We sell battery toys for children from three years, and the range has no robot that moves by itself.
We need a dancing music robot that wanders the floor, plays a tune and flashes its lights.

1. It is a standing figure with a head, a chest and two arms, on a base with a large wheel at each side, like a self-balancing scooter. It has sound and four lamps: two eyes, chest and base.
2. It runs on hard indoor floors at 0.1 to 0.25 m/s. When it meets a wall or a chair leg it must find its own way out. There is no remote control.
3. A child can set each arm anywhere from 25 degrees behind hanging to 100 degrees forward and up, and it stays there.
4. It runs on three AA cells (4.5 V), draws at most 2.2 W and plays for 3 hours on a set.
5. The battery door opens only with a tool, and its screw can't get lost.
6. It stands on a 10 degree slope, whichever way it faces.
7. It meets EN 71-1: a pull of 90 N on a hand, a side wheel or the head, and a push of 110 N from above, each for ten seconds. It also takes a child's 50 N push against the head.
8. It weighs no more than 350 g with cells.
9. It packs upright, arms hanging, in our carton of 240 mm high, 160 mm wide and 120 mm deep inside.
10. We take 100,000 a year. The maker is a plastics toy moulder with hand assembly. He has no unscrewing moulds and doesn't load metal inserts into moulds. His benches have small presses, screwdrivers, soldering irons and cement.

**Design reasoning**

**What the brief asks of the structure**

The carton allows a figure about 210 mm tall. I estimate 325 g with cells and a centre of mass 90 mm up. The floor contacts lie 19 mm ahead of the head's centre and 26 mm behind it. A 110 N push on the head therefore puts 110 x 26/45 = 64 N on the front contact and 46 N on the rear pair. The hardest cases are 90 N level on the head and 90 N sideways on a fist, about 57 mm from the shoulder.

**Getting away from walls**

1. *One driven turret under the front, not driven side wheels.* Driving the side wheels separately needs two motors, two gear trains and a way to sense the wall. A turret that swivels freely needs one motor and no sensor. The 58 mm side wheels then hang 7 mm clear of the floor and turn by hand. Two 18 mm rollers, 49 mm apart, carry the rear.

2. *The track is narrower than the tyre's diameter.* Both wheels are fast on one axle, driven through 1:1 mitre gears by a vertical shaft on the swivel axis. The tyres carry about 1.6 N. At a friction of 1, swinging the turret takes at most 1.6 x 6.2 = 9.9 mN m, and spinning both tyres on the spot takes 1.6 x 8 = 12.8 mN m. A blocked robot therefore swings to a new heading. Running free, about 0.15 N of drag asks 0.15 x 8 = 1.2 mN m, so the tyres hold the heading.

3. *64:1 in three stages.* A size 130 motor turns at about 13,200 rpm when nearly unloaded. That gives 206 rpm at the axle, and 3.14 x 0.016 x 206/60 = 0.17 m/s. Two stages of 8:1 would put an 80-tooth wheel of 48 mm on the turret's axis. It would reach 40 mm ahead of the side wheels' axis, where the shell ends inside at about 37 mm. Three stages of 10:40 fit: a crown stage of module 0.5, which turns the drive upright, and two spur stages of module 0.6.

4. *Torque.* The motor's fuse allows about 0.51 mN m lasting: 0.51 x 64 x 0.7 = 23 mN m at the shaft, against at most 9.9 needed. Stall gives about 80 mN m, so the tyres slip first.

5. *The weight rests on a small greased collar.* Its mean radius is 4.5 mm. A ring near the turret's edge would rub at 13 mm, with nearly three times the friction torque. Such a ring is there, but 0.25 mm clear, and takes only tilt and hard pushes. At 64 N the collar sees 64/34 = 1.9 MPa and the axle about 64 MPa in bending.

**Cells, and what they do to balance**

6. *Three cells upright in the torso's back.* Lying across, their 56 mm bay would reach 28 mm each side of the middle, and the torso's screw wells begin at 26 mm. In the base they would sit lower, but gearbox and motor fill its floor, and the waist joint and wires come through its roof. I choose the easy door and pay in stability.

7. *Feet, no ballast.* On tyres and rollers alone, with the turret's axle pointing at a roller, the nearest tipping line would pass 10.7 mm from the centre of mass: atan(10.7/90) = 6.8 degrees, or about 6 with play. Reaching 10 degrees would take about 115 g of steel low in the rear of the base, and 440 g in all breaks the mass limit. Instead the lower base has two smooth feet, 30 mm to each side of the turret's axis and 1 mm off the floor. They move the tipping line out to 27 mm: atan(27/90) = 16.7 degrees. Less about 2 of lean before a foot touches, and 1 of play, that leaves about 14.

8. *The door.* Two tongues hold the top, and a moulded hairpin latch and a captive M2 screw hold the foot. The nut is pressed in after moulding, since the maker loads no inserts.

**Joints a child pulls on**

9. *Shoulders.* Each arm has a flanged 14 mm peg that the torso halves close round, in bearings 10 mm long that stand 4 mm out of the torso. An O-ring squeezed by 0.25 mm holds the pose. An arm of 14 g needs about 0.14 N x 50 mm = 7 mN m, and I estimate 50 to 100. Plain plastic friction would fade as the plastic creeps. A lug between two ribs ends the swing at 30 degrees back and 115 up.

10. *Waist and neck.* The torso halves slide under two lugs on a hollow post. A 50 N push on the head makes 50 x 102 = 5.1 N m, or about 190 N on one lug. Bent at its tip, the lug sees 190 x 3.2/27.6 = 22 MPa. A level pull of 90 N would give 22 x 90/50 = 40 MPa, about the yield of ABS, so the lugs must become thicker. The head closes round a keyed, flanged neck.

11. *Side wheels.* Four lugs on each hub are trapped between the base halves: 90/20.8 = 4.3 MPa in shear.

**Wires past a turning drive**

12. No wire enters the turret, so it can turn endlessly. Three wires run down the waist post to motor and base lamp, and four up the neck to eyes and speaker. Five keyed plugs let each shell come off by itself. The slide switch cuts everything. Two resettable fuses, not in the model yet, are to guard it: 0.75 A for the supply, and the motor's own, which trips by 0.6 A, below its 0.76 A stall.

**Making**

- Shells and their trim, battery door, arms, side wheels, windows and turret cover: injection-moulded ABS, which cements well. Shell walls are 1.5 mm and arm walls 1.4 mm. The shells part at their seams, so shoulder bearings, hub bearings and screw bosses form without slides.
- Gearbox halves: moulded PA6, 1.2 mm walls. Nylon stands grease.
- Gears, turret, drive wheels and rollers: moulded acetal, which runs well on steel and nylon. Tyres: moulded TPE.
- Axle, drive shaft and roller pins: cold-headed steel.
- Battery contacts: stamped steel with spring-steel coils. Boards: FR4.
- Bought: motor, capacitor, speaker, switch, lamps, connectors, gear pins, O-rings, hatch nut, retaining ring, cells and 23 screws. Twenty are one size, 2.3 x 8, and form their own threads, so no mould unscrews.

**Assembly**

1. Stretch on the tyres. Press the wheels on the axle, the bevel gear on the shaft and the pinion on the motor.
2. Press the gear pins into the case. Put the greased turret up through its floor and the shaft through the turret, then press on the output gear.
3. Lay in the axle and screw on the turret cover. Add gears and motor, grease, close the lid, solder capacitor and lamp.
4. Fit the rollers and screw the drive into the lower base.
5. Lay in the side wheels, pass the base's plug up through the waist post and screw on the upper base.
6. Fit the front torso with its board and plug it in. Lay the cemented arms in their seats and close the back, which already holds contacts, nut and switch.
7. Fit the face and plug it in, add the ears, and close the head with three screws.
8. Fit cells and door; test sound, lamps and travel.

For service, the shells open in the reverse order, with no cemented joint between them.

**Check against the brief**

1. Figure, speaker, four lamps: met. The boards' circuit, with sound chip and fuses, is still to be designed.
2. Speed: met on paper, 0.17 m/s in a range of 0.1 to 0.25. Escape from walls: to be tested. Without the feet, sideways tipping would take only about 2 mJ and the moving toy carries about 5, so it might topple now and then as it swings off a wall. With the feet the centre of mass must first rise 27²/(2 x 90) = 4 mm, less half the feet's 1 mm gap, which takes about 3.2 N x 3.5 mm = 11 mJ; the test must also show that they don't catch on floor joints.
3. Arm range: met, 30 degrees back and 115 up, where 25 and 100 are asked. Holding: to be tested.
4. Power: met in normal running, 4.5 x 0.4 = 1.8 W; a jammed motor alone draws 4.5 x 0.76 = 3.4 W until its fuse trips, over the 2.2 W allowed. That stays open: the circuit must hold the whole toy to 2.2/4.5 = 0.49 A. Three hours takes 1.2 Ah, within an alkaline AA's roughly 2 Ah; to be tested.
5. Door: met. Its screw needs a screwdriver, and the 4 mm retaining ring can't pass the door's 2.2 mm hole.
6. Slope: met on paper. Sideways it stands on about 14 degrees, thanks to the feet. Forward and back the contacts lie 45/2 = 22.5 mm from the centre of mass: atan(22.5/90) = 14, less 1 of play and about 1 for raised arms, leaves 12 against 10.
7. EN 71-1 and the head push: to be tested. The weak spots are the waist's lugs, as said above, and the shoulder. 90 N at the fist gives 5.1 N m, and a bearing that ended at the torso's skin, about 6 mm long, would alone see at least 6 x 5,130/(14 x 6²) = 61 MPa, above the yield of ABS. The bearings are therefore 10 mm long, for 8 mm more width in all. Less the O-ring's 2 mm groove, they see at most 6 x 5,130/(14 x 8²) = 34 MPa, below that yield of about 40. The peg's flange shares that load, by how much only a pull test will show. The arm also relies on its cemented seam.
8. Mass: not shown yet. 325 g is expected, only 25 g under the limit, so the masses of all parts, wires and cement included, must be added up before release.
9. Carton: met, 210 x 131 x 86 mm with arms hanging, in 240 x 160 x 120.
10. Maker's limits: met. No unscrewing mould and no loaded insert is needed. Volume: cavities and assembly time for 100,000 a year are still to be worked out.

design.py (build123d, millimetres) builds the pieces and their assembly, and ends with product, the parts list, where each made piece names the folder of its shop programs. Its other words: bodies: what moves as one, the first standing still; joins: how the copies of a body hold; joints: a tree, each at 0 in the pose drawn; holds_by: the pair that keeps a setting, or hand, or load; stops: copies that meet at the end of a range; couples: gears, screws, belts and cables; followers: pushed along until they touch; rolls: how it runs on the floor; cables: drawn only; order: each copy with the way it comes from, and how far; show: about six seconds of the product at work; along: threaded on before the wire is fixed; pushed: stays until it is moved on; yearly: how many are made in a year; spec: the ratings, loads, sizes and flows of such a product; turn: leaves its place by turning; drives: what moves each axis; tools: tool points with their payload. Part 1 of 3:

FILE: design.py
"""Dancing music robot: a bump-and-go toy with posable arms, sound and four lamps."""

import math
from functools import cache

from build123d import *


# ---------------------------------------------------------------- mouldings in general
WALL = 1.5                  # shells
THIN_WALL = 1.2             # gearbox, turret and wheels
DRAFT = 1
RIB_DRAFT = 0.6
SKIN_DRAFT = 2
LIP = 1                     # height of the lip in the seams of head and torso
LIP_INSET = 0.8
LIP_PLAY = 0.1
SEAM_OVER = 1.2             # half bodies run past their seam by this
SCREW_D, SCREW_LENGTH = 2.3, 8
PILOT = 1.8
CLEAR = 2.5
BOSS = 5
WELL = 5
SEAT = 2                    # plastic under a screw's head
SHAFT_D = 2
RUNNING_BORE = 2.2
PRESS_FIT = 0.04            # of a gear or wheel on its knurl
PRESS_SEAT = 1.97
LED_D, LED_PITCH = 3, 2.54

FACE = Plane.XZ                                                 # seen from the front
BACK = Plane((0, 0, 0), x_dir=(-1, 0, 0), z_dir=(0, 1, 0))      # seen from behind
FLANK, PLAN = Plane.YZ, Plane.XY
HALF = (FACE, BACK)

# ---------------------------------------------------------------- head, about its centre
HEAD_Z = 181.5
HEAD_HALF_WIDTH = 37.3
HEAD_HALF_HEIGHT = 25.6
HEAD_DEPTH = (27.5, 28)
HEAD_FULL_OUTLINE = 2.3
HEAD_FULL_PLAN = (2.35, 2.7)
HEAD_FULL_SIDE = (2.55, 2.9)
HEAD_FLOOR = -24.2
EAR_SEAT = 36.3
RIDGE_FOOT = (14.9, 18)
RIDGE_TOP = (7.8, 28)
RIDGE_LENGTH = (12.4, 17.5)
RIDGE_BLEND = 1
RIDGE_SECTIONS = [(0, 0), (0.5, 0.8), (1, 3.4)]      # share of the length, drop of the top
HEAD_SCREWS = [(-25.6, -14.3), (25.6, -14.3), (0, 15.6)]
HEAD_PILOT_DEPTH = (12.5, 12.5, 20.5)
SOUND_SLOTS = [(-2.8, 18), (-8.5, 25), (-14.2, 18)]
SOUND_SLOT_WIDTH = 2.2
BAND = [(40, -3.2), (29.6, -3.2), (23.7, 7.6), (0, 7.6), (0, 9.6), (25.3, 9.6), (30.6, 1.6), (40, 1.6)]
BAND_DEPTH, BAND_START = 0.7, 9.2
VISOR_BRIDGE = (4.8, 5.7)
VISOR_LOBE = (14.5, 11)
VISOR_TEMPLE = (26.3, 3)
VISOR_CHEEK = (16.5, -10.2)
VISOR_CHIN = -12.6
VISOR_THICK = 1.2
VISOR_START = 8.9
VISOR_STRAP = 4.2
EYE_X = 12.7
EYE_CORE = (7.2, 5)
EYE_RING = (12.6, 10.2)
EYE_RING_WIDTH = 1.1
EYE_RING_GAP = 1.4
EYE_BOARD_Y = -8.6
EYE_BOARD_SIZE = (55, 12)
EYE_BOARD_HOLES = 48
EYE_SOCKETS = {4: (4, 0), 2: (-6, 0)}       # ways: place on the board
LAMP_STANDOFF = 1.4
EAR_D = 17.6
EAR_RIM = 0.7
EAR_TOP_D = 12
EAR_TOP = 39.4
EAR_STEM_D = 9
EAR_FLANGE_D = 11
SPEAKER_D = 28
SPEAKER_Y = 16.5
SPEAKER_Z = -5.5

# ---------------------------------------------------------------- torso, about its seam; rows: height, half width, depth front and rear, fullness front and rear
TORSO_Y = 4.5
CHEST = [(82, 25.8, 24.2, 18.2, 2.3, 3.6), (87.5, 29.1, 25.2, 18.3, 2.3, 3.6), (104, 32.5, 26.9, 18.4, 2.6, 3.6),
         (122, 34.6, 25.7, 18.4, 2.6, 3.6), (135, 34.4, 24.1, 18.3, 2.6, 3.6), (144.5, 33.4, 22.3, 17.4, 2.5, 3.3),
         (148.7, 28, 20.8, 15.6, 2.4, 3.1), (152.4, 22.8, 18.6, 13.4, 2.3, 3), (156, 16.5, 15, 10.6, 2.3, 3)]
CHEST_TOP = 153.2
WAIST = [(64, 22.8, 19.9, 17.6, 2.8, 3.4), (74, 24.3, 21.3, 17.6, 2.8, 3.4), (84, 25.7, 23.1, 17.6, 2.5, 3.5), (94, 28.6, 24.7, 17.6, 2.4, 3.5), (103, 30.8, 25.5, 17.4, 2.5, 3.5)]
ARMOUR_EDGE = [(0, 100), (17.5, 99), (23.4, 86.5), (25, 84)]
BELLY_PLATE = [(6.5, 70), (6.5, 92), (11.5, 101)]
BELLY_LINES, BELLY_DOT = (96.8, 93), 85.5
COLLAR_LINE = [(11, 139), (19, 140.4), (25, 142.8), (29.5, 145.6)]
CHEST_WINDOW = [(2.6, 106), (8.9, 138.6), (11.8, 138.6), (9.6, 145.2)]
CHEST_OPENING = [(1.6, 113), (6, 137)]
WINDOW_SUNK, WINDOW_PROUD = 1, 0.4
NECK_HALF_WIDTH = 14.4
NECK_DEPTH = (16.3, 11.5)
NECK_TOP = 157.2
STEM_HALF_WIDTH = 7
STEM_FLANGE = 10
STEM_DEPTH = (11, 5)
TORSO_SCREWS = [(-29.6, 112.7), (29.6, 112.7)]
SHOULDER_X, SHOULDER_Z = 38.8, 136
PEG_D = 14
PEG_BORE_D = 8.4
PEG_LENGTH = 10.8
PEG_FLANGE_D = 17.4
PEG_FLANGE = 2.5
PEG_WALL = 2.8              # the wall that the peg stands on
STOP_R = 11.7               # lug on the flange
STOP_RIB = 2.2
RING_CORD = 1.5             # friction ring
RING_SQUEEZE = 0.25
RING_AT = 8.2
ARM_BACK = 30               # just short of the fender
ARM_UP = 115                # just short of the ear
LEFT_ARM_RAISED = 70
SWITCH_Z = 147
SWITCH_OPENING = (10.4, 6.8)
SWITCH_Y = 8.8
SWITCH_HOLES = 15
SWITCH_TRAVEL = 3
BOARD_Y = -15
BOARD_Z = 124
BOARD_SIZE = (40, 28)
BOARD_THICK = 1.2
BOARD_RADIUS = 1.5
BOARD_HOLES = 32
SOCKETS = {2: (9, 9.5), 3: (0, -9.5), 4: (-7, 9.5)}      # ways: place on the board
SOCKET_PITCH, SOCKET_OFFSET = 2, -0.55      # JST PH

# Bay for three IEC R6 (AA) cells, 14.5 x 50.5 at most
CELL_D = 14.3
CELL_LENGTH = 50.3
CELL_PITCH = 14.7
BAY_HALF_WIDTH = 22.1
BAY_BOTTOM = 84.8
BAY_TOP = 140.5
BAY_FLOOR = 2
BAY_WALL = 1.4
CELL_Y = BAY_FLOOR + CELL_D / 2
CONTACT_THICK = 0.3
CONTACT_WIDTH = 11
CONTACT_HEIGHT = 11
DIMPLE_D = 2.6
DIMPLE_HIGH = 0.9
TAB_WIDTH = 3               # bent over behind the floor of the bay
TAB_LENGTH = 5.5
TAB_HOLE = 1.2
BRIDGE_DIMPLES, TERMINAL_DIMPLES = (-CELL_PITCH / 2, CELL_PITCH / 2), (0,)
TAB_ROOT = BAY_FLOOR - CELL_Y
TAB_BEND = TAB_ROOT - BAY_WALL + CONTACT_THICK - 0.02
TAB_LEG = TAB_LENGTH - (TAB_ROOT - TAB_BEND) - 0.75 * math.pi * CONTACT_THICK
SPRING_D = 5.6
SPRING_WIRE = 0.5
SPRING_FREE = 8.5
SPRING_FITTED = BAY_TOP - BAY_BOTTOM - 2 * CONTACT_THICK - DIMPLE_HIGH - CELL_LENGTH
HATCH = [(19, 82), (24.1, 85.2), (24.1, 141.8)]
HATCH_SEAT = 14.5
HATCH_RIM = 17.4
HATCH_TOP = 19.4
HATCH_STEP = 0.6
HATCH_PLAY = 0.25
HATCH_PANEL = [(7.9, 98), (10.2, 101), (21.1, 101), (21.1, 135)]
HATCH_SCREW = (13.3, 78)
HATCH_TAB_WIDTH = 9
HATCH_SCREW_LENGTH, HATCH_THREAD, HATCH_WAIST = 8, 3, 1.5       # captive M2 screw
HATCH_SCREW_SEAT = HATCH_SEAT + 1.3
CLIP_D, CLIP_THICK = 4, 0.4     # DIN 6799 1.5
NUT_THICK = 1.6                 # ISO 4032 M2
NUT_Y = HATCH_SCREW_SEAT - HATCH_SCREW_LENGTH + 0.4
HATCH_TONGUES = 14
TONGUE = (11, 1.6, 1.6)     # width, thickness, reach
LATCH_U = -12.6
LATCH_WIDTH = 7
LATCH_SLOT_Z = (77.25, 82.9)
LATCH_SLOT_WIDTH = 10
LATCH_RECESS = (11.8, 73.4)
LATCH_LIP = (16.2, 76.5)    # a nail draws the hatch out by it
LATCH = [(15, 80.9), (3.9, 80.8), (3.5, 80.5), (3.5, 80.2), (3.9, 79.85), (12, 78.9), (17.2, 78.8), (17.2, LATCH_LIP[1]), LATCH_LIP, (LATCH_LIP[0] - 0.05, 77.45), (11.9, 77.4),
         (11.9, 76.55), (11.4, 76.55), (9.2, 77.75), (3.2, 78.4), (2, 79.6), (2, 81.1), (3.2, 82.28), (15, 82.4)]      # section of the hairpin

# ---------------------------------------------------------------- arm, about the shoulder; rows: along, from, to, depth outside and inside, fullness outside and inside
ARM_WALL = 1.4
ARM_SEAM_X = 10.4
ARM_SPLAY = 9
ARM_TOE_IN = 6
SHOULDER_BEVEL = 0.1        # share of the shoulder's inner face
SHOULDER = [(-12.5, -9.8, 10, 5.6, 14, 3, 5), (-10.5, -11.3, 11.5, 7.4, 15, 3, 5), (-4, -12, 12, 8.3, 15, 3, 5), (2.5, -12, 12, 8.6, 15, 3, 5),
            (7.5, -10.4, 10.4, 7.9, 15, 2.8, 5), (10.4, -7.4, 7.4, 6.2, 15, 2.6, 5), (12, -3.4, 3.4, 3.8, 14, 2.4, 5)]
UPPER_ARM = [(-38, -8.2, 8.6, 8.6, 6.6, 4.2, 3.5), (-22, -7.8, 8.4, 8.3, 6.6, 4, 3.5), (-6, -7.2, 8.2, 7.3, 6.6, 3.8, 3.5)]
FOREARM = [(-9.2, 31.6, 44, 7.4, 9.6, 5, 4), (-7.6, 30, 45.2, 9.2, 11.4, 5.4, 4), (2, 26.6, 46.2, 9.9, 13, 5.4, 3.8), (12, 24.6, 47, 10.6, 13.2, 5.4, 3.5),
           (24, 26, 46.8, 10.4, 11.8, 5, 3.2), (36, 31, 44.4, 7.8, 7.6, 4, 3)]
FIST = [(-47, 33.4, 49.6, 8.1, 8.1, 2.4, 2.4), (-45.4, 31.8, 51.2, 9.7, 9.7, 2.4, 2.4), (-43, 31.4, 51.6, 10.1, 10.1, 2.4, 2.4),
        (-34, 31.4, 51.6, 10.1, 10.1, 2.4, 2.4), (-31.6, 31.8, 51.2, 9.7, 9.7, 2.4, 2.4), (-30, 33.4, 49.6, 8.1, 8.1, 2.4, 2.4)]
FIST_CENTRE, FIST_HOLE = 41.5, 5
THUMB_CREASE = 36.4
FINGER_GAPS = [(36, 10.25), (66, 9.95)]     # angle from the seam, radius of the groove's root
ARM_PINS = [(-6.6, 0.5), (-19, 0.5), (-39, 4), (-37, 26)]
ARM_PIN_DEPTHS = (8, 5, 10.5, 9)
ARM_RIBS = (-6.4, 7.4)              # they carry the upper arm's walls on through the shoulder

# ---------------------------------------------------------------- base, about the floor under the side wheels
BASE_Y, WHEEL_Z = -3, 36
BASE_R = 41.5
BAND_R = 40.5
BAND_HALF_WIDTH = 25.3
FENDER = [(28.6, BASE_R), (37, 37.7), (44.5, 33.4)]
HEM = [(0, 31.5), (17.3, 31.5), (24.8, 22.8), (26.7, 22.8), (28.6, 22.8), (37, 26.6), (46, 30.6)]
HEM_BORDER = [(0, 33.6), (18.2, 33.6), (25.3, 25.4), (26.7, 24.8), (28.6, 25), (37, 28.8), (46, 32.8)]        # where its bevel begins
HEM_BEVEL = 0.5
RECESS = [(17.2, -5.1), (37, 42)]       # its rim
RECESS_RISE = 32            # the rim's plane faces forward, and up by this angle
RECESS_RADIUS = 7
RECESS_BLEND = 2.5
RAMP = [(-30.6, 50), (-25.2, 65.4), (-12, 75.6)]
HUMP_HALF_WIDTH, HUMP_HIGH = 13, 1.8
BASE_WINDOW_HALF_WIDTH = 7.5
BASE_WINDOW_BOTTOM = 55.5
BASE_WINDOW_BACK = -17.5
BASE_LAMP = (0, -23.5, 54)
LAMP_OPENING = 7
POST = (16.4, 24)           # waist joint
POST_AT = (0, -3.5)         # seen from the torso
POST_WALL = 2.4
LUG_WIDTH, LUG_REACH = 12.8, 3.2        # one at each end of the post
SHELF_Z = (76.9, 79.1)
POST_TOP = SHELF_Z[1] + 3.7
DECK_RIB = (1.4, 67)        # thickness, lower edge
SIDE_X, TRAY_WALL = 33.9, 1.5
GUSSET = [(0, 42.5), (3, 42.5), (12, 79), (0, 79)]      # reach from the wheel well's wall, height
BELLY, BELLY_RADIUS = [(-48, 26.4), (-18, 13.6), (4, 9.8), (35.4, 9.3), (40.4, 28)], 7
BASE_SCREWS, BASE_SCREW_Z = [(-26.5, -24.5), (26.5, -24.5), (-26.5, 10), (26.5, 10)], 56
BASE_PILOT_TOP = (66.5, 66.5, 72.5, 72.5)
SKIRT_D, SKIRT_BOTTOM = 37, 6.4
SKIRT_TOP = 19
FOOT_X, FOOT_D = 30, 6.4    # feet beside the turret, on which the toy leans before it can tip
FOOT_GAP = 1                # off the floor
WHEEL_R = 29
WHEEL_INNER = 34.6
WHEEL_OUTER = 48.4
DISC_R = 24.4
DISC_TOP = 52
TREAD_RIBS = 72
SIDEWALL = (3.4, 8)          # width, radius
HUB_D = 8
HUB_WALL = 2
HUB_FLANGE_D = 11.6
HUB_LUGS = 4
HUB_LUG_WIDTH = 2.6
HUB_LUG_THICK = 2
WEB = [(7.4, 2.6), (16, 1.4)]       # radius, thickness
DISC_NOTCH = [(0.6, 10.5), (4.2, 23)]
DISC_SHOULDER = 1.4
HUB_NECK = SIDE_X - TRAY_WALL - 0.4 - WHEEL_INNER
DISC_TURN = 212
TORSO_ON_BASE = TORSO_Y - BASE_Y
POST_Y = POST_AT[1] + TORSO_ON_BASE
PIN_HEAD_D, PIN_HEAD = 3.2, 0.7
ROLLER_X = 24.5
ROLLER_Y = 29
ROLLER_D = 18
ROLLER_WIDTH = 4.4
ROLLER_PIN_LENGTH = 14
ROLLER_BULGE_D = 5.2
ROLLER_BULGE = (13.8, 33.2)
BULGE_CHAMFERS = (3, 0.9)

# ---------------------------------------------------------------- drive: 10:40 x 10:40 x 10:40 x 16:16 = 64:1
SPUR_MODULE = 0.6
FINE_MODULE = 0.5           # crown and mitre gears
PRESSURE_ANGLE = 20
SHIFT = 0.3
BACKLASH = 0.2              # share of the module
PINION_TEETH = 10
WHEEL_TEETH = 40
BEVEL_TEETH = 16
TURRET_Y, CROWN_Y = -16, -5.3
TYRE_D = 16
TYRE_BORE = 12
TYRE_STRETCH = 0.6          # its bore is moulded this much under the rim
TYRE_WIDTH = 3
TRACK = 12.4                # less than the tyre's diameter, so that a blocked turret always swings
AXLE_Z = TYRE_D / 2
WIRE_D, KNURL_D = 3.8, 2.5  # collar and seats of axle and drive shaft
TURRET_D = 32.6
AXLE_LENGTH = TURRET_D - 2 * THIN_WALL - 0.3        # its ends take the side thrust, on the turret's wall
TURRET_TOP = 18.4
TURRET_BOTTOM = 2.2
JOURNAL_D, JOURNAL_TOP = 7, 22.3
GUARD_RING = (24.8, 27.2)   # bore and outside; the turret's roof meets it only when tilted or pressed hard
GUARD_GAP = 0.25
TURRET_SCREWS = [(0, -10.5), (0, 10.5)]
BEVEL_TOE = 2.6             # from the cones' apex
BEVEL_HEEL = 4.45
BEVEL_BACK = 5.3
BEVEL_HUB = 6.9
CASE_BOTTOM = 22
LID_TOP = 46.7
GEAR_Z = (24, 27.8, 33)     # undersides of output gear and idler, of the crown's pinion, of its disc
GEAR_FACE = 2.6
GEAR_WEB = 1.3
END_FLOAT = 0.2
GATE_ROOM = 0.6             # for the stub of the gate on a hub's end
OUTPUT_HUB, IDLER_HUB, CROWN_HUB = 3, 12, 11
CROWN_RADII = (9.9, 11.3)
PIN_Z, PIN_LENGTH = 20.6, 22
SHAFT_TOP = 35
MOTOR_X, MOTOR_Y, MOTOR_Z = -10.5, 9, 37.7      # motor of size 130
MOTOR_D = 20
MOTOR_FLATS = 15
MOTOR_LENGTH = 25
MOTOR_PINION_FACE = 4.2
CASE = [(-6.5, -30.5), (6, -30.5), (14.4, -22), (18.5, -7), (18.5, 4.5), (10, 13), (0.9, 13), (0.9, 35.4), (-21.9, 35.4), (-21.9, 4.4), (-24, 0), (-24, -10.6)]
LID_SCREWS = [(-12.5, -28), (4.2, 18.5)]
CASE_SCREWS = [(-20.6, -18.8), (20.6, -13.2), (4.6, 27)]        # the line through the first two meets the turret's axis
CASE_PILOT_FLOOR = (15.3, 14.3, 11)
WIRE_FORK = (MOTOR_X, 12)
CROWN_DISC = MOTOR_Z - FINE_MODULE * (PINION_TEETH / 2 + 1.25 + SHIFT) - 0.15 - GEAR_Z[1]       # its upper face
IDLER_WHEEL = (GEAR_Z[1] - GEAR_Z[0], GEAR_Z[1] - GEAR_Z[0] + GEAR_FACE)
WHEEL_HUB = (TRACK + TYRE_WIDTH) / 2 + END_FLOAT
AXLE_BEARING = (WHEEL_HUB + GATE_ROOM + 0.15, WHEEL_HUB + GATE_ROOM + 2)
# Diameters, and the places between which each runs
AXLE_STEPS = ((SHAFT_D, KNURL_D, WIRE_D, KNURL_D, SHAFT_D), [s * x for s in (-1, 1) for x in (BEVEL_TOE, WHEEL_HUB - 0.1, AXLE_LENGTH / 2)[::s]])
SHAFT_STEPS = ((KNURL_D, WIRE_D, KNURL_D, SHAFT_D), [AXLE_Z + BEVEL_TOE, AXLE_Z + BEVEL_HUB, GEAR_Z[0], GEAR_Z[0] + OUTPUT_HUB, SHAFT_TOP])
COVER_SEAT, COVER_RIM = AXLE_Z - 2.2, AXLE_Z - 2
MOTOR_TAB = (4, MOTOR_Y + MOTOR_LENGTH - 2.5)
CENTRES = SPUR_MODULE * (PINION_TEETH + WHEEL_TEETH) / 2
TURRET_AT = (0, TURRET_Y)
CROWN_AT = (MOTOR_X, CROWN_Y)
IDLER_BEARING = math.atan2(CROWN_Y - TURRET_Y, MOTOR_X) - math.acos(math.dist(CROWN_AT, TURRET_AT) / (2 * CENTRES))
IDLER_AT = (CENTRES * math.cos(IDLER_BEARING), TURRET_Y + CENTRES * math.sin(IDLER_BEARING))


# ---------------------------------------------------------------- sculpted bodies
def tan(degrees):
    return math.tan(math.radians(degrees))


def polar(radius, degrees):
    return radius * math.cos(math.radians(degrees)), radius * math.sin(math.radians(degrees))


def mirrored(points):
    """A closed outline from its right half."""
    return [*points, *((-x, y) for x, y in reversed(points) if x)]


def even(rows, count):
    """Rows at even steps on curves that pass through the given ones without overshoot."""
    steps = [math.hypot(b[0] - a[0], max(abs(v - u) for u, v in zip(a[1:5], b[1:5]))) for a, b in zip(rows, rows[1:])]
    rates = [[(v - u) / h for u, v in zip(a, b)] for a, b, h in zip(rows, rows[1:], steps)]
    slopes = [rates[0], *([2 * p * q / (p + q) if p * q > 0 else 0 for p, q in zip(a, b)] for a, b in zip(rates, rates[1:])), rates[-1]]
    out = []
    for i in range(count):
        s, k = i * sum(steps) / (count - 1), 0
        while k < len(steps) - 1 and s > steps[k]:
            s, k = s - steps[k], k + 1
        t, h = s / steps[k], steps[k]
        out.append([(1 + 2 * t) * (1 - t) ** 2 * a + t * (1 - t) ** 2 * h * p + t * t * (3 - 2 * t) * b + t * t * (t - 1) * h * q
                    for a, b, p, q in zip(rows[k], rows[k + 1], slopes[k], slopes[k + 1])])
    return out


def inset_rows(rows, wall, closed=(True, True)):
    """The rows of the room that lies one wall inside; it runs past an open end."""
    out = []
    for k, row in enumerate(rows):
        a, b = rows[max(k - 1, 0)], rows[min(k + 1, len(rows) - 1)]
        step = [wall * min(math.hypot(1, (b[i] - a[i]) / (b[0] - a[0])), 1.7) for i in range(1, 5)]
        out.append([row[0], row[1] + step[0], row[2] - step[1], row[3] - step[2], row[4] - step[3], *row[5:]])
    low, high = rows[0][0] + (wall if closed[0] else -wall), rows[-1][0] - (wall if closed[1] else -wall)

    def at(x):
        k = max(0, min(sum(r[0] <= x for r in out), len(out) - 1) - 1)
        t = (x - out[k][0]) / (out[k + 1][0] - out[k][0])
        return [u + t * (v - u) for u, v in zip(out[k], out[k + 1])]
    return [at(low), *(r for r in out if low + 0.8 < r[0] < high - 0.8), at(high)]


def half_body(rows, side, at, count=18):
    """One half of a smooth body, from SEAM_OVER behind the parting plane of at.
    A row is (along, from, to, height of side 0, of side 1, fullness of side 0, of side 1): 2 is an ellipse, 5 nearly square."""
    rows = even(rows, count)
    middle, reach = (rows[0][0] + rows[-1][0]) / 2, (rows[-1][0] - rows[0][0]) / 2
    sign, wires = 1 - 2 * side, []
    for row in rows:
        x, y, half, high, n = row[0], (row[1] + row[2]) / 2, (row[2] - row[1]) / 2, row[3 + side], row[5 + side]
        points = []
        for k in range(-1, 16):
            c, s = polar(1, 180 * k / 14)
            r = (abs(c) ** n + max(s, 0) ** n) ** (-1 / n)
            z = r * s * (high if s > 0 else max(high, 7))
            lean = tan(SKIN_DRAFT) * z
            points.append(at.from_local_coords((x - lean * (x - middle) / reach, y + (half - lean) * r * c, sign * z)))
        wires.append(Wire([Edge.make_spline(points, parameters=list(range(17))), Edge.make_line(points[-1], points[0])]))
    return Solid.make_loft(wires).split(Plane(at.origin - at.z_dir * sign * SEAM_OVER, z_dir=at.z_dir * sign))


def contour(plane, outline, level, inset=0, radius=0):
    """An outline at a level above plane, drawn in by inset, its corners rounded."""
    area = sum(a[0] * b[1] - a[1] * b[0] for a, b in zip(outline, outline[1:] + outline[:1]))
    points, corners = outline[::1 if area > 0 else -1], []
    for a, b, c in zip(points[-1:] + points[:-1], points, points[1:] + points[:1]):
        u, v = (Vector(b) - Vector(a)).normalized(), (Vector(c) - Vector(b)).normalized()
        corners.append(Vector(b) + Vector(-u.Y - v.Y, u.X + v.X) * (inset / (1 + u.dot(v))))
    wire = Wire.make_polygon(corners)
    if radius:
        face = Face(wire)
        wire = face.fillet_2d(radius, face.vertices()).outer_wire()
    return plane.offset(level).from_local_coords(wire)


def prism(plane, outline, start, end, taper=0, inset=0, radius=0):
    """A contour from start to end along the normal; it narrows by taper."""
    first = contour(plane, outline, start, inset, radius)
    if not taper:
        return Solid.extrude(Face(first), plane.z_dir * (end - start))
    return Solid.make_loft([first, contour(plane, outline, end, inset + abs(end - start) * tan(taper), radius)], True)


def oblong(u, v, width, height):
    return [(u - width / 2, v - height / 2), (u + width / 2, v - height / 2), (u + width / 2, v + height / 2), (u - width / 2, v + height / 2)]


def peg(plane, at, diameter, start, end, taper=DRAFT):
    """A round boss or hole on plane: diameter at start, narrowing by taper toward end."""
    base = Plane(plane.from_local_coords((*at, start)), x_dir=plane.x_dir, z_dir=plane.z_dir * (1 if end > start else -1))
    length = abs(end - start)
    if not taper:
        return Solid.make_cylinder(diameter / 2, length, base)
    return Solid.make_cone(diameter / 2, diameter / 2 - length * tan(taper), length, base)


def beyond(plane, level):
    """All that lies past level along the plane's normal."""
    return Solid.make_box(600, 600, 300, Plane(plane.from_local_coords((-300, -300, level)), x_dir=plane.x_dir, z_dir=plane.z_dir))


def rod(plane, at, diameter, start, end):
    return peg(plane, at, diameter, start, end, 0)


def cradle(side, at, diameter, start, end):
    """A bore along x that lies in the seam, open toward the other half."""
    return rod(FLANK, at, diameter, start, end) + prism(FLANK, oblong(at[0] + (1 - 2 * side) * 2, at[1], 4, diameter), start, end)


def seam(form, side):
    """What is cut from a half shell at its seam: the rear half keeps a lip, the front gets the rebate for it."""
    plane = HALF[side]
    outline = section(form(1, LIP_INSET - LIP_PLAY * (side == 0)), BACK, mode=Mode.PRIVATE).face()
    step = Solid.extrude(outline, Vector(0, -LIP, 0))
    behind = beyond(plane.reverse(), 0)
    return behind - step if side else behind + step


def screw_well(plane, at, floor, end):
    """The clearance hole and the well in which a screw's head sinks, from its floor outward."""
    return [rod(plane, at, CLEAR, floor - SEAT - 1, floor + 0.5), peg(plane, at, WELL, floor, end, -RIB_DRAFT)]


def pilot(plane, at, start, end):
    """The hole in which a screw forms its thread, with a lead-in."""
    way = 1 if end > start else -1
    return peg(plane, at, PILOT + 0.05, start - way * 0.2, end, 0.5) + peg(plane, at, SCREW_D + 0.5, start - way * 0.2, start + way * 0.5, 38)


# ---------------------------------------------------------------- head
@cache
def head_skin(side, inset=0):
    width, height, end = HEAD_HALF_WIDTH - inset, HEAD_HALF_HEIGHT - inset, EAR_SEAT - inset
    rows = []
    for k in range(-8, 9):
        u = math.sin(math.asin(end / width) * k / 8)
        full = lambda n: (1 - abs(u) ** n) ** (1 / n)
        rows.append((width * u, -height * full(HEAD_FULL_OUTLINE), height * full(HEAD_FULL_OUTLINE),
                     *((depth - inset) * full(n) for depth, n in zip(HEAD_DEPTH, HEAD_FULL_PLAN)), *HEAD_FULL_SIDE))
    return half_body(rows, side, FACE, 17)


@cache
def head_form(side, inset=0):
    """Half of the head with its flat floor and its crown ridge."""
    plane, length = HALF[side], RIDGE_LENGTH[side]
    with BuildPart() as form:
        add(head_skin(side, inset))
        add(prism(plane, oblong(0, HEAD_FLOOR + inset - 5, 60, 10), -2, 30, -RIB_DRAFT), mode=Mode.SUBTRACT)
        outline = lambda drop: mirrored([(RIDGE_FOOT[0] - drop / 3, RIDGE_FOOT[1] - drop), (RIDGE_TOP[0] - drop / 8, RIDGE_TOP[1] - drop)])
        ridge = Solid.make_loft([contour(plane, outline(drop), share * (length + 4) - SEAM_OVER, inset, 1.8 - inset / 2) for share, drop in RIDGE_SECTIONS])
        end = Plane(plane.from_local_coords((0, HEAD_HALF_HEIGHT - 2, length - inset * 1.15)), z_dir=plane.z_dir + Vector(0, 0, 0.45))
        ridge -= beyond(end, 0)
        if not inset:
            ridge &= beyond(PLAN, RIDGE_FOOT[1] + 1.5)
            ridge = ridge.fillet(RIDGE_BLEND, ridge.faces().sort_by(Axis(end.origin, end.z_dir))[-1].edges().sort_by(Axis.Z)[1:])
        add(ridge)
    return form.part


def visor_prism(grow, start=VISOR_START, end=32):
    """The goggle outline with its straps, along the pull."""
    (bx, bz), (lx, lz), (tx, tz), (cx, cz) = VISOR_BRIDGE, VISOR_LOBE, VISOR_TEMPLE, VISOR_CHEEK
    with BuildSketch(FACE.offset(start)) as outline:
        with BuildLine():
            Line((-bx + grow / 2, bz + grow), (bx - grow / 2, bz + grow))
            Spline((-tx - grow / 2, -tz - grow), (-cx - grow / 2, cz - grow), (0, VISOR_CHIN - grow), (cx + grow / 2, cz - grow), (tx + grow / 2, -tz - grow))
            for s in (1, -1):
                ThreePointArc((s * (bx - grow / 2), bz + grow), (s * lx, lz + grow), (s * (tx + grow / 2), tz + grow))
                Polyline((s * (tx + grow / 2), tz + grow), (s * 40, VISOR_STRAP / 2 + grow), (s * 40, -VISOR_STRAP / 2 - grow), (s * (tx + grow / 2), -tz - grow))
        make_face()
    return Solid.extrude(outline.sketch.face(), FACE.z_dir * (end - start))


def eye_windows(grow):
    """Each eye is an oval between two arcs."""
    with BuildSketch(FACE.offset(15)) as eyes:
        with Locations((-EYE_X, 0), (EYE_X, 0)):
            RectangleRounded(EYE_RING[0] + 2 * grow, EYE_RING[1] + 2 * grow, 4.7 + grow)
            RectangleRounded(*(v - 2 * (EYE_RING_WIDTH + grow) for v in EYE_RING), 4.7 - EYE_RING_WIDTH - grow, mode=Mode.SUBTRACT)
            Rectangle(20, EYE_RING_GAP - 2 * grow, mode=Mode.SUBTRACT)
            RectangleRounded(EYE_CORE[0] + 2 * grow, EYE_CORE[1] + 2 * grow, 2.3 + grow)
    return [Solid.extrude(face, FACE.z_dir * 17) for face in eyes.sketch.faces()]


def lens_prism(grow):
    """The plate that carries both eyes."""
    with BuildSketch(FACE.offset(15)) as plate:
        with Locations((-EYE_X, 0), (EYE_X, 0)):
            RectangleRounded(EYE_RING[0] + 2 + 2 * grow, EYE_RING[1] + 2 + 2 * grow, 5.5 + grow)
        Rectangle(2 * EYE_X, 7 + 2 * grow)
    return Solid.extrude(plate.sketch.face(), FACE.z_dir * 17)


def head_openings(side):
    """Seats of the ears, and the notch that keys the head on the neck's stem."""
    reach = STEM_DEPTH[side] + TORSO_Y * (2 * side - 1) + 0.1
    return [*(cradle(side, (0, 0), EAR_STEM_D + 0.2, s * 32, s * 40) for s in (1, -1)),
            prism(HALF[side], oblong(0, HEAD_FLOOR + 0.6, 2 * STEM_HALF_WIDTH + 0.3, 4.4), -2, reach, RIB_DRAFT)]


def make_head_front():
    board_bosses = [(s * EYE_BOARD_HOLES / 2, 0) for s in (1, -1)]
    with BuildPart() as room:
        add(head_form(0, WALL))
        # The wall steps in behind the visor
        add(visor_prism(1.5, VISOR_START - 1.5) - head_skin(0, VISOR_THICK + 1.3), mode=Mode.SUBTRACT)
        for at in HEAD_SCREWS:
            add(peg(FACE, at, BOSS, 0, 30, -RIB_DRAFT), mode=Mode.SUBTRACT)
            add(prism(FACE, [(at[0] * k + du, at[1] * k + dv) for k, du, dv in boss_web(at)], 0, 30, -RIB_DRAFT), mode=Mode.SUBTRACT)
        add([peg(FACE, at, BOSS, -EYE_BOARD_Y, 30, -RIB_DRAFT) for at in board_bosses], mode=Mode.SUBTRACT)
    with BuildPart() as shell:
        add(head_form(0))
        add(visor_prism(0.2, VISOR_START - 0.2) - head_skin(0, VISOR_THICK + 0.03), mode=Mode.SUBTRACT)
        add(room.part, mode=Mode.SUBTRACT)
        add(seam(head_form, 0), mode=Mode.SUBTRACT)
        add([lens_prism(0.2), *head_openings(0)], mode=Mode.SUBTRACT)
        add([pilot(FACE, at, LIP, depth) for at, depth in zip(HEAD_SCREWS, HEAD_PILOT_DEPTH)], mode=Mode.SUBTRACT)
        add([pilot(FACE, at, -EYE_BOARD_Y, 18.5) for at in board_bosses], mode=Mode.SUBTRACT)
    return shell.part


def boss_web(at):
    """Corners of the web that ties a boss to the wall: share of its place, and offset."""
    half = 1.9 if at[0] else 0.6
    du, dv = polar(half, math.degrees(math.atan2(at[1], at[0])) + 90)
    return [(1, du, dv), (1.8, du, dv), (1.8, -du, -dv), (1, -du, -dv)]


def band_prism(grow):
    """The groove that runs round the back of the head from ear to ear."""
    right = BAND[:3] + [(-x, z) for x, z in reversed(BAND[:3])] + [(-x, z) for x, z in reversed(BAND[5:])] + BAND[5:]
    return prism(BACK, right, BAND_START - grow, 32, 0, -grow)


def sound_slots():
    return [prism(BACK, oblong(0, z, length, SOUND_SLOT_WIDTH), SPEAKER_Y + 0.5, 32, 0, 0, SOUND_SLOT_WIDTH / 2 - 0.05) for z, length in SOUND_SLOTS]


def make_head_rear():
    speaker = (0, SPEAKER_Z)
    with BuildPart() as room:
        add(head_form(1, WALL))
        add(band_prism(1) - head_skin(1, BAND_DEPTH + 1.2), mode=Mode.SUBTRACT)
        add([peg(BACK, at, WELL + 2.4, -2, 30, -RIB_DRAFT) for at in HEAD_SCREWS], mode=Mode.SUBTRACT)
        # Ring seat of the speaker
        ring = peg(BACK, speaker, SPEAKER_D + 2.5, SPEAKER_Y - 2, 30, -1.5)
        ring -= [peg(BACK, speaker, SPEAKER_D + 0.4, SPEAKER_Y - 3, SPEAKER_Y), peg(BACK, speaker, SPEAKER_D - 1.2, SPEAKER_Y - 1, 31, 1.5)]
        add(ring, mode=Mode.SUBTRACT)
    with BuildPart() as shell:
        add(head_form(1))
        add(band_prism(0) - head_skin(1, BAND_DEPTH), mode=Mode.SUBTRACT)
        add(room.part, mode=Mode.SUBTRACT)
        add(seam(head_form, 1), mode=Mode.SUBTRACT)
        add([*sound_slots(), *head_openings(1)], mode=Mode.SUBTRACT)
        add([cut for at in HEAD_SCREWS for cut in screw_well(BACK, at, SEAT - LIP, 30)], mode=Mode.SUBTRACT)
    return shell.part


def make_visor():
    with BuildPart() as visor:
        add(visor_prism(0) & head_skin(0))
        add(head_skin(0, VISOR_THICK), mode=Mode.SUBTRACT)
        add(eye_windows(0.15), mode=Mode.SUBTRACT)
    return visor.part


def make_eye_lens():
    with BuildPart() as lens:
        add(lens_prism(0) & head_skin(0, VISOR_THICK + 0.03))
        add([window & head_skin(0) for window in eye_windows(0)])
        add(head_skin(0, VISOR_THICK + 1.3), mode=Mode.SUBTRACT)
    return lens.part


def make_ear_cap():
    """Along z from its seat on the head; the flange is trapped in the head's seam."""
    top, neck, bore = EAR_TOP - EAR_SEAT, -WALL - 0.3, EAR_STEM_D / 2 - THIN_WALL
    with BuildPart() as cap:
        with BuildSketch(Plane.XZ):
            with BuildLine():
                Polyline((EAR_TOP_D / 2, top - 0.6), (EAR_D / 2, EAR_RIM), (EAR_D / 2 + 0.02, 0), (EAR_STEM_D / 2, 0), (EAR_STEM_D / 2, neck), (EAR_FLANGE_D / 2, neck), (EAR_FLANGE_D / 2 - 0.3, neck - 1.1),
                         (bore + 0.1, neck - 1.1), (bore, top - 1.5), (0, top - 1.5), (0, top))
                TangentArc((0, top), (EAR_TOP_D / 2, top - 0.6), tangent=(1, 0))
            make_face()
        revolve(axis=Axis.Z)
    return cap.part


# ---------------------------------------------------------------- torso
UPRIGHT = Plane((0, 0, 0), x_dir=(0, 0, 1), z_dir=(0, -1, 0))
BASE_AXIS = (BASE_Y - TORSO_Y, WHEEL_Z)     # the side wheels' axis, seen from the torso


def torso_rows(table):
    return [(z, -width, width, *rest) for z, width, *rest in table]


@cache
def chest_skin(side, inset=0):
    top = Plane((0, 0, CHEST_TOP - inset), z_dir=PLAN.z_dir + HALF[side].z_dir * tan(SKIN_DRAFT))
    return half_body(inset_rows(torso_rows(CHEST), inset, (False, False)) if inset else torso_rows(CHEST), side, UPRIGHT, 26) - beyond(top, 0)


@cache
def waist_skin(side, inset=0):
    return half_body(inset_rows(torso_rows(WAIST), inset, (False, False)) if inset else torso_rows(WAIST), side, UPRIGHT, 9)


def neck_form(side, inset):
    """The round neck, and on it the keyed stem whose flange the head closes round."""
    plane, foot, under = HALF[side], CHEST_TOP - 3, HEAD_Z + HEAD_FLOOR + WALL + 0.1
    row = lambda z: (z, inset - NECK_HALF_WIDTH, NECK_HALF_WIDTH - inset, *(depth - inset for depth in NECK_DEPTH), 2, 2.4)
    collar = half_body([row(foot - inset), row(NECK_TOP - inset)], side, UPRIGHT, 2)
    stem = mirrored([(STEM_HALF_WIDTH, foot + 1), (STEM_HALF_WIDTH, under), (STEM_FLANGE, under), (STEM_FLANGE, under + 1.5)])
    if inset > LIP_INSET:
        stem = oblong(0, under, 2 * STEM_HALF_WIDTH, 2 * (under - foot - 1))
    elif inset:
        stem = mirrored([(STEM_HALF_WIDTH, foot + 1), (STEM_HALF_WIDTH, under + 4)])
    return collar + prism(plane, stem, -SEAM_OVER, STEM_DEPTH[side] - inset, RIB_DRAFT, inset)


@cache
def torso_form(side, inset=0):
    """Half of the torso: the chest's armour stands over the waist."""
    edge = ARMOUR_EDGE if side == 0 else [(0, ARMOUR_EDGE[-1][1])]
    with BuildPart() as form:
        add(chest_skin(side, inset))
        add(prism(HALF[side], mirrored([*edge, (40, edge[-1][1]), (40, 70), (0, 70)]), -2, 30, -DRAFT, -inset), mode=Mode.SUBTRACT)
        add(waist_skin(side, inset))
        add(neck_form(side, inset))
    return form.part


def saddle():
    """The torso sits on the round back of the base."""
    top = WHEEL_Z + BAND_R + 0.05
    return rod(FLANK, BASE_AXIS, 2 * BAND_R + 0.1, -40, 40), prism(FLANK, [(BASE_AXIS[0], top), (2, top + 0.15), (2, 60), (BASE_AXIS[0], 60)], -40, 40)


def torso_fittings(side):
    """Blocks that carry the shoulder bearings, and the ribs on which the arms' lugs stop."""
    plane, face, reach = HALF[side], SHOULDER_X - PEG_LENGTH + 0.3, PEG_FLANGE_D / 2 + 0.25
    blocks = [prism(plane, oblong(s * (face + 4), SHOULDER_Z, 8, PEG_FLANGE_D + 2), -2, 30, -RIB_DRAFT) for s in (1, -1)]
    return [*blocks, *(prism(plane, oblong(s * (face - PEG_FLANGE / 2 + 0.2), SHOULDER_Z + STOP_RIB / 2, PEG_FLANGE + 1, STOP_RIB), reach, 30, -0.5) for s in (1, -1))]


def shoulder_collars(side):
    """The shoulder bearings stand out of the torso, up to the arms."""
    ends = prism(HALF[side], oblong(0, SHOULDER_Z, 2 * SHOULDER_X - 0.4, PEG_FLANGE_D + 4), -SEAM_OVER, 30, RIB_DRAFT)
    return [rod(FLANK, (0, SHOULDER_Z), PEG_FLANGE_D + 2, s * (SHOULDER_X - 8), s * 40) & ends for s in (1, -1)]


def waist_shelf(side):
    """The ribbed shelf that slides under a lug of the waist post; the front one also forks round the post."""
    plane, post_end = HALF[side], POST[1] / 2 + POST_AT[1] * (2 * side - 1) + 0.1
    low, high = SHELF_Z
    if side:
        ribs = [prism(plane, oblong(s * (LUG_WIDTH / 2 - 0.5), low - 5, 1.1, 11), post_end + 0.2, 30, -0.5) for s in (1, 0, -1)]
        return [prism(plane, oblong(0, (low + high) / 2, POST[0], high - low), post_end, 30, -0.5), *ribs]
    shelf = prism(plane, oblong(0, (low + high) / 2, POST[0] + 5, high - low), 0, 30, -0.5, 0.12)
    ribs = [prism(FLANK, [(-30, high + 9), (-post_end - 3, high + 9), (-3, high - 0.5), (-30, high - 0.5)], -20, 20) & prism(plane, oblong(s * (POST[0] / 2 + 1.3), high, 1, 30), 0, 30, -0.5) for s in (1, -1)]
    return [shelf - prism(plane, oblong(0, high, POST[0] + 0.2, 10), -1, post_end, 0.5, -0.1), *ribs]


def torso_openings(side):
    """Half bearings of the shoulders, each with the groove of its friction ring."""
    groove, half = PEG_D + 2 * (RING_CORD - RING_SQUEEZE), RING_CORD / 2 + 0.25
    return [cradle(side, (0, SHOULDER_Z), PEG_D + 0.2, s * (SHOULDER_X - PEG_LENGTH - 0.5), s * 40)
            + cradle(side, (0, SHOULDER_Z), groove, s * (SHOULDER_X - RING_AT - half), s * (SHOULDER_X - RING_AT + half)) for s in (1, -1)]


def chest_window_prism(grow):
    return prism(FACE, mirrored(CHEST_WINDOW), 12, 32, 0, -grow, 0.8 if grow < 1 else 0)


def belly_plate():
    with BuildPart() as plate:
        add(prism(FACE, mirrored(BELLY_PLATE), 18, 30) & waist_skin(0, -0.6))
        add([prism(FACE, oblong(0, z, 9.6, 1.1), 17, 31, 0, 0, 0.5) for z in BELLY_LINES], mode=Mode.SUBTRACT)
        add(rod(FACE, (0, BELLY_DOT), 1.6, 17, 31), mode=Mode.SUBTRACT)
    return plate.part


def collar_lines(grow):
    """The groove between collar and breast plate."""
    strip = [*((x, z - 0.4 - grow) for x, z in COLLAR_LINE), *((x, z + 0.4 + grow) for x, z in reversed(COLLAR_LINE))]
    return [prism(FACE, [(s * x, z) for x, z in strip], 8, 30) for s in (1, -1)]


def make_torso_front():
    board_bosses = [(s * BOARD_HOLES / 2, BOARD_Z) for s in (1, -1)]
    with BuildPart() as room:
        add(torso_form(0, WALL))
        add(chest_window_prism(1.3) - chest_skin(0, WINDOW_SUNK + 1.3), mode=Mode.SUBTRACT)
        add([*torso_fittings(0), *waist_shelf(0)], mode=Mode.SUBTRACT)
        for u, v in TORSO_SCREWS:
            add([peg(FACE, (u, v), BOSS, 0, 30, -RIB_DRAFT), prism(FACE, oblong(u * 1.1, v, abs(u) * 0.2, 3.8), 0, 30, -RIB_DRAFT)], mode=Mode.SUBTRACT)
        add([peg(FACE, at, BOSS, -BOARD_Y, 30, -DRAFT) for at in board_bosses], mode=Mode.SUBTRACT)
    with BuildPart() as shell:
        add(torso_form(0))
        add(belly_plate())
        add(shoulder_collars(0))
        add([line - chest_skin(0, 0.35) for line in collar_lines(0)], mode=Mode.SUBTRACT)
        add(chest_window_prism(0.15) - chest_skin(0, WINDOW_SUNK), mode=Mode.SUBTRACT)
        add(room.part, mode=Mode.SUBTRACT)
        add(seam(torso_form, 0), mode=Mode.SUBTRACT)
        add(saddle(), mode=Mode.SUBTRACT)
        add([prism(FACE, mirrored(CHEST_OPENING), 12, 32, 0, 0, 1), *torso_openings(0)], mode=Mode.SUBTRACT)
        add([pilot(FACE, at, LIP, 10.5) for at in TORSO_SCREWS] + [pilot(FACE, at, -BOARD_Y, -BOARD_Y + 7.4) for at in board_bosses], mode=Mode.SUBTRACT)
    return shell.part


def make_chest_window():
    with BuildPart() as window:
        add(chest_window_prism(0) & chest_skin(0, -WINDOW_PROUD))
        add(chest_skin(0, WINDOW_SUNK - 0.03), mode=Mode.SUBTRACT)
    return window.part


# Contacts: centre, width, at the top of the bay or not
CONTACTS = [(-CELL_PITCH / 2, CELL_PITCH + CONTACT_WIDTH, True), (CELL_PITCH, CONTACT_WIDTH, True),
            (CELL_PITCH / 2, CELL_PITCH + CONTACT_WIDTH, False), (-CELL_PITCH, CONTACT_WIDTH, False)]
BAY = oblong(0, (BAY_BOTTOM + BAY_TOP) / 2, 2 * BAY_HALF_WIDTH, BAY_TOP - BAY_BOTTOM)
LATCH_SLOT = oblong(LATCH_U, sum(LATCH_SLOT_Z) / 2, LATCH_SLOT_WIDTH, LATCH_SLOT_Z[1] - LATCH_SLOT_Z[0])


def hatch_outline(grow, start, end):
    """The hatch's outline with its screw tab."""
    u, v = HATCH_SCREW
    tab = prism(BACK, oblong(u, v + 2, HATCH_TAB_WIDTH, HATCH_TAB_WIDTH + 4), start, end, -DRAFT, -grow, HATCH_TAB_WIDTH / 2 - 0.3 + grow)
    return prism(BACK, mirrored(HATCH), start, end, -DRAFT, -grow, 1.5 + grow) + tab


def latch_recess(grow, start, end):
    return prism(BACK, oblong(LATCH_U, LATCH_RECESS[1] + 5, LATCH_RECESS[0], 10), start, end, -DRAFT, -grow, 1.5 + grow)


def battery_bay():
    """The room of the cells, with troughs, and ribs behind which the contacts slide in."""
    with BuildPart() as bay:
        add(prism(BACK, BAY, BAY_FLOOR, 25, -0.5))
        for s in (1, -1):
            trough = [(s * CELL_PITCH / 2 + du, y) for du, y in ((-2, BAY_FLOOR - 0.5), (2, BAY_FLOOR - 0.5), (0.4, BAY_FLOOR + 2.6), (-0.4, BAY_FLOOR + 2.6))]
            add(prism(PLAN, trough, BAY_BOTTOM + 8, BAY_TOP - 8), mode=Mode.SUBTRACT)
        for x, width, top in CONTACTS:
            wall, way = (BAY_TOP, -1) if top else (BAY_BOTTOM, 1)
            for s in (1, -1):
                rib = [(-x + s * (width / 2 + du), wall + way * dv) for du, dv in ((0.15, -0.5), (2.4, -0.5), (2.4, 2), (-1, 2), (-1, 0.95), (0.15, 0.95))]
                add(prism(BACK, rib, BAY_FLOOR - 0.5, HATCH_SEAT - 3, RIB_DRAFT), mode=Mode.SUBTRACT)
    return bay.part


def tongue_slots(start=BAY_TOP - 0.3, end=HATCH[-1][1] + 2):
    """The hatch's tongues go under the skin here."""
    return [prism(BACK, oblong(s * HATCH_TONGUES, (start + end) / 2, TONGUE[0] + 0.4, end - start), HATCH_SEAT - 2.2, HATCH_SEAT + 0.3) for s in (1, -1)]


def terminal_slots():
    return [prism(BACK, oblong(-x, BAY_TOP - 0.5 if top else BAY_BOTTOM + 0.5, 3.6, 1.1), -1, BAY_FLOOR + 0.5) for x, width, top in CONTACTS]

def make_torso_rear():
    switch_screws = [(s * SWITCH_HOLES / 2, SWITCH_Z) for s in (1, -1)]
    with BuildPart() as room:
        add(torso_form(1, WALL))
        add([*torso_fittings(1), *waist_shelf(1)], mode=Mode.SUBTRACT)
        add([peg(BACK, at, WELL + 2.4, -2, 30, -RIB_DRAFT) for at in TORSO_SCREWS], mode=Mode.SUBTRACT)
        add([prism(BACK, oblong(u * 0.86, v, abs(u) * 0.16, 3), BAY_FLOOR - BAY_WALL, 30, -RIB_DRAFT) for u, v in TORSO_SCREWS], mode=Mode.SUBTRACT)
        add(prism(BACK, BAY, BAY_FLOOR - BAY_WALL, 30, -0.5, -BAY_WALL), mode=Mode.SUBTRACT)
        add([hatch_outline(1.6, HATCH_SEAT - 1.5, 30), latch_recess(1.3, HATCH_SEAT - 2.5, 30)], mode=Mode.SUBTRACT)
        # Boss of the hatch's nut and pad of the switch
        add(peg(BACK, HATCH_SCREW, 6.8, NUT_Y, 30, -DRAFT), mode=Mode.SUBTRACT)
        add(prism(BACK, oblong(0, SWITCH_Z - 0.6, SWITCH_OPENING[0] + 2.6, SWITCH_OPENING[1] + 3.8), SWITCH_Y, 30, -DRAFT), mode=Mode.SUBTRACT)
        add([peg(BACK, at, 4, SWITCH_Y, 30, -DRAFT) for at in switch_screws], mode=Mode.SUBTRACT)
    with BuildPart() as shell:
        add(torso_form(1))
        add(peg(BACK, (0, (CHEST_TOP + NECK_TOP) / 2 - 0.1), 3.6, NECK_DEPTH[1] - 1, NECK_DEPTH[1] + 0.8))
        add(shoulder_collars(1))
        add(room.part, mode=Mode.SUBTRACT)
        add(seam(torso_form, 1), mode=Mode.SUBTRACT)
        add(saddle()[0], mode=Mode.SUBTRACT)
        add([hatch_outline(HATCH_PLAY, HATCH_SEAT, 30), latch_recess(0, HATCH_SEAT - 1, 30), battery_bay()], mode=Mode.SUBTRACT)
        add([prism(BACK, LATCH_SLOT, HATCH_SEAT - 2.6, 20), *tongue_slots(), *terminal_slots(), *torso_openings(1)], mode=Mode.SUBTRACT)
        add(prism(BACK, oblong(0, SWITCH_Z, *SWITCH_OPENING), SWITCH_Y - 1, 30, -DRAFT, 0, 0.5), mode=Mode.SUBTRACT)
        add([cut for at in TORSO_SCREWS for cut in screw_well(BACK, at, SEAT - LIP, 30)], mode=Mode.SUBTRACT)
        add([peg(BACK, at, 1.6, SWITCH_Y - 0.2, SWITCH_Y + 5.3, 0.5) for at in switch_screws], mode=Mode.SUBTRACT)
        # Pocket into which the nut is pressed, and the recess of the screw's retaining ring
        with BuildSketch(BACK.offset(NUT_Y + NUT_THICK)):
            with Locations(HATCH_SCREW):
                RegularPolygon(1.98, 6, major_radius=False)
        extrude(amount=-2 * NUT_THICK, mode=Mode.SUBTRACT)
        add([peg(BACK, HATCH_SCREW, 2.6, NUT_Y, HATCH_SEAT + 1, -DRAFT), rod(BACK, HATCH_SCREW, CLIP_D + 0.6, HATCH_SEAT - CLIP_THICK, HATCH_SEAT + 1)], mode=Mode.SUBTRACT)
    return shell.part


def hatch_form(inset):
    """The hatch is a shallow tray with a chamfered rim."""
    lower = mirrored([(HATCH[0][0] - 1.5, HATCH[0][1] + 1), (HATCH_PANEL[-1][0], HATCH[1][1]), HATCH_PANEL[-1]])
    rim = prism(BACK, mirrored(HATCH), HATCH_SEAT - inset, HATCH_RIM - inset * 0.7, DRAFT, inset, 1.5 - inset / 2)
    top = prism(BACK, lower, HATCH_TOP - inset - 1, HATCH_TOP - inset, 0, inset / 2, 1.5 - inset / 2)
    return rim + Solid.make_loft([solid.faces().sort_by(Axis.Y)[-1].outer_wire() for solid in (rim, top)], True)


def latch_sides(outline):
    """A section drawn out to the latch's width, which narrows inward from the seat."""
    plan = oblong(LATCH_U, LATCH[0][1], LATCH_WIDTH, 20)
    return prism(FLANK, outline, 0, 30) & (prism(BACK, plan, HATCH_SEAT, 0, RIB_DRAFT) + prism(BACK, plan, HATCH_SEAT, 25, RIB_DRAFT))


def make_battery_hatch():
    u, v = HATCH_SCREW
    with BuildPart() as hatch:
        add(hatch_form(0))
        add(prism(BACK, mirrored(HATCH_PANEL), HATCH_TOP - 0.2, HATCH_TOP + HATCH_STEP, 40, 0.1))
        add(prism(BACK, oblong(u, v + 0.5, HATCH_TAB_WIDTH, HATCH_TAB_WIDTH + 1), HATCH_SEAT, HATCH_RIM - 0.1, DRAFT, 0, HATCH_TAB_WIDTH / 2 - 0.3))
        add(prism(BACK, oblong(u, v + 2.6, HATCH_TAB_WIDTH, 5), HATCH_SEAT, HATCH_RIM - 0.1, DRAFT))
        add(prism(BACK, oblong(LATCH_U, LATCH[0][1] + 1.3, LATCH_SLOT_WIDTH + 0.6, 2.4), HATCH_SEAT, HATCH_RIM - 0.1, DRAFT))
        add(hatch_form(1.3), mode=Mode.SUBTRACT)
        add([rod(BACK, HATCH_SCREW, 2.2, 10, 20), peg(BACK, HATCH_SCREW, 4.6, HATCH_SCREW_SEAT, 20, -DRAFT)], mode=Mode.SUBTRACT)
        # Ribs over the cells, and tongues under the top edge
        add([prism(BACK, oblong(0, z, 2 * HATCH_PANEL[-1][0] - 3, 1), HATCH_TOP - 0.8, BAY_FLOOR + CELL_D + 0.3, DRAFT) for z in (103, 126)])
        (width, thick, reach), edge, face = TONGUE, HATCH[-1][1], HATCH_SEAT + 0.2
        tongue = [(HATCH_RIM - 0.7, edge - 1.8), (HATCH_RIM - 0.7, edge - 0.5), (face, edge - 0.5), (face, edge + reach), (face - 0.8, edge + reach), (face - thick, edge + reach / 2), (face - thick, edge - 1.75)]
        add([prism(FLANK, tongue, s * HATCH_TONGUES - width / 2, s * HATCH_TONGUES + width / 2) for s in (1, -1)])
        # The latch is a hairpin spring whose barb catches behind the floor of the finger recess
        add(latch_sides(LATCH))
    return hatch.part


def contact_plate(dimples, bent=True):
    """Strip with a dimple for each cell: it meets a plus pole, or centres a spring. Its tab takes the wire. Flat on z = 0, the bay's floor toward -y."""
    t, reach = CONTACT_THICK, TAB_ROOT - TAB_BEND if bent else TAB_LENGTH
    with BuildPart() as plate:
        with BuildSketch():
            with Locations((0, TAB_ROOT + CONTACT_HEIGHT / 2)):
                RectangleRounded(max(dimples) - min(dimples) + CONTACT_WIDTH, CONTACT_HEIGHT, 0.5)
            with Locations((0, TAB_ROOT - reach / 2)):
                Rectangle(TAB_WIDTH, reach)
        extrude(amount=t)
        eye = rod(PLAN, (0, TAB_ROOT - TAB_LENGTH + TAB_WIDTH / 2), TAB_HOLE, -1, 1)
        if bent:
            add((rod(FLANK, (TAB_BEND, 2 * t), 4 * t, -TAB_WIDTH / 2, TAB_WIDTH / 2) - rod(FLANK, (TAB_BEND, 2 * t), 2 * t, -2, 2)) & prism(FLANK, oblong(TAB_BEND - 1, 2 * t - 1, 2, 2), -2, 2))
            add(prism(PLAN, oblong(0, TAB_BEND - 1.5 * t, TAB_WIDTH, t), 2 * t, 2 * t + TAB_LEG))
            eye = rod(FACE, (0, 2 * t + TAB_LEG - TAB_WIDTH / 2), TAB_HOLE, -TAB_BEND, 1 - TAB_BEND)
        add(eye, mode=Mode.SUBTRACT)
        for x in dimples:
            add(peg(PLAN, (x, 0), DIMPLE_D + 2 * DIMPLE_HIGH, t, t + DIMPLE_HIGH, 45))
            add(peg(PLAN, (x, 0), DIMPLE_D + 2 * DIMPLE_HIGH, 0, DIMPLE_HIGH, 45), mode=Mode.SUBTRACT)
    return plate.part


def make_battery_bridge():
    return contact_plate(BRIDGE_DIMPLES)


def make_battery_terminal():
    return contact_plate(TERMINAL_DIMPLES)


def make_contact_spring():
    with BuildPart() as spring:
        with BuildSketch():
            Circle(SPRING_D / 2)
            Circle(SPRING_D / 2 - SPRING_WIRE, mode=Mode.SUBTRACT)
        extrude(amount=SPRING_FITTED)
    return spring.part


def socket_pins(ways):
    return [((k - (ways - 1) / 2) * SOCKET_PITCH, 0) for k in range(ways)]


def circuit_board(size, holes, sockets, lamps):
    """The bare board, drilled for two screws, its sockets and its lamps."""
    with BuildPart() as board:
        with BuildSketch():
            RectangleRounded(*size, BOARD_RADIUS)
            with GridLocations(holes, 0, 2, 1):
                Circle(1.35, mode=Mode.SUBTRACT)
            for ways, at in sockets.items():
                with Locations(at), Locations(*socket_pins(ways)):
                    Circle(0.375, mode=Mode.SUBTRACT)
            with Locations(*((x, 0) for x in lamps)), GridLocations(LED_PITCH, 0, 2, 1):
                Circle(0.45, mode=Mode.SUBTRACT)
        extrude(amount=BOARD_THICK)
    return board.part


def make_sound_board():
    return circuit_board(BOARD_SIZE, BOARD_HOLES, SOCKETS, [0])


def make_eye_board():
    return circuit_board(EYE_BOARD_SIZE, EYE_BOARD_HOLES, EYE_SOCKETS, [-EYE_X, EYE_X])


# ---------------------------------------------------------------- arms: the left one, hanging, about the point where its axis leaves the torso
ARM = Plane(Pos(ARM_SEAM_X, 0, 0) * Rot(0, -ARM_SPLAY, 0) * Rot(0, 0, -ARM_TOE_IN) * Plane((0, 0, 0), x_dir=(0, 0, 1), z_dir=(1, 0, 0)).location)     # up, forward, outward
ALONG_FOREARM = Plane(ARM.origin, x_dir=ARM.y_dir, z_dir=ARM.z_dir)
PEG_BORE = Plane((-PEG_LENGTH / 3, 0, 0), z_dir=-ARM.z_dir)


@cache
def arm_form(side, inset=0):
    """Shoulder, upper arm, forearm and fist; side 0 is the outer half."""
    limb = lambda rows, at, count: half_body(inset_rows(rows, inset) if inset else rows, side, at, count)
    with BuildPart() as form:
        add(limb(SHOULDER, ARM, 14) & beyond(FLANK, inset))
        if side and not inset:
            face = form.faces().sort_by(Axis.X)[0]
            add(Solid.make_loft([(Pos(x, 0, 0) * face.scale(1 - SHOULDER_BEVEL + x / SHOULDER[-1][0], face.center())).outer_wire() for x in (0, 16)], True), mode=Mode.INTERSECT)
        add(limb(UPPER_ARM, ARM, 5))
        add(limb(FOREARM, ALONG_FOREARM, 22))
        add(limb(FIST, ARM, 13))
    return form.part
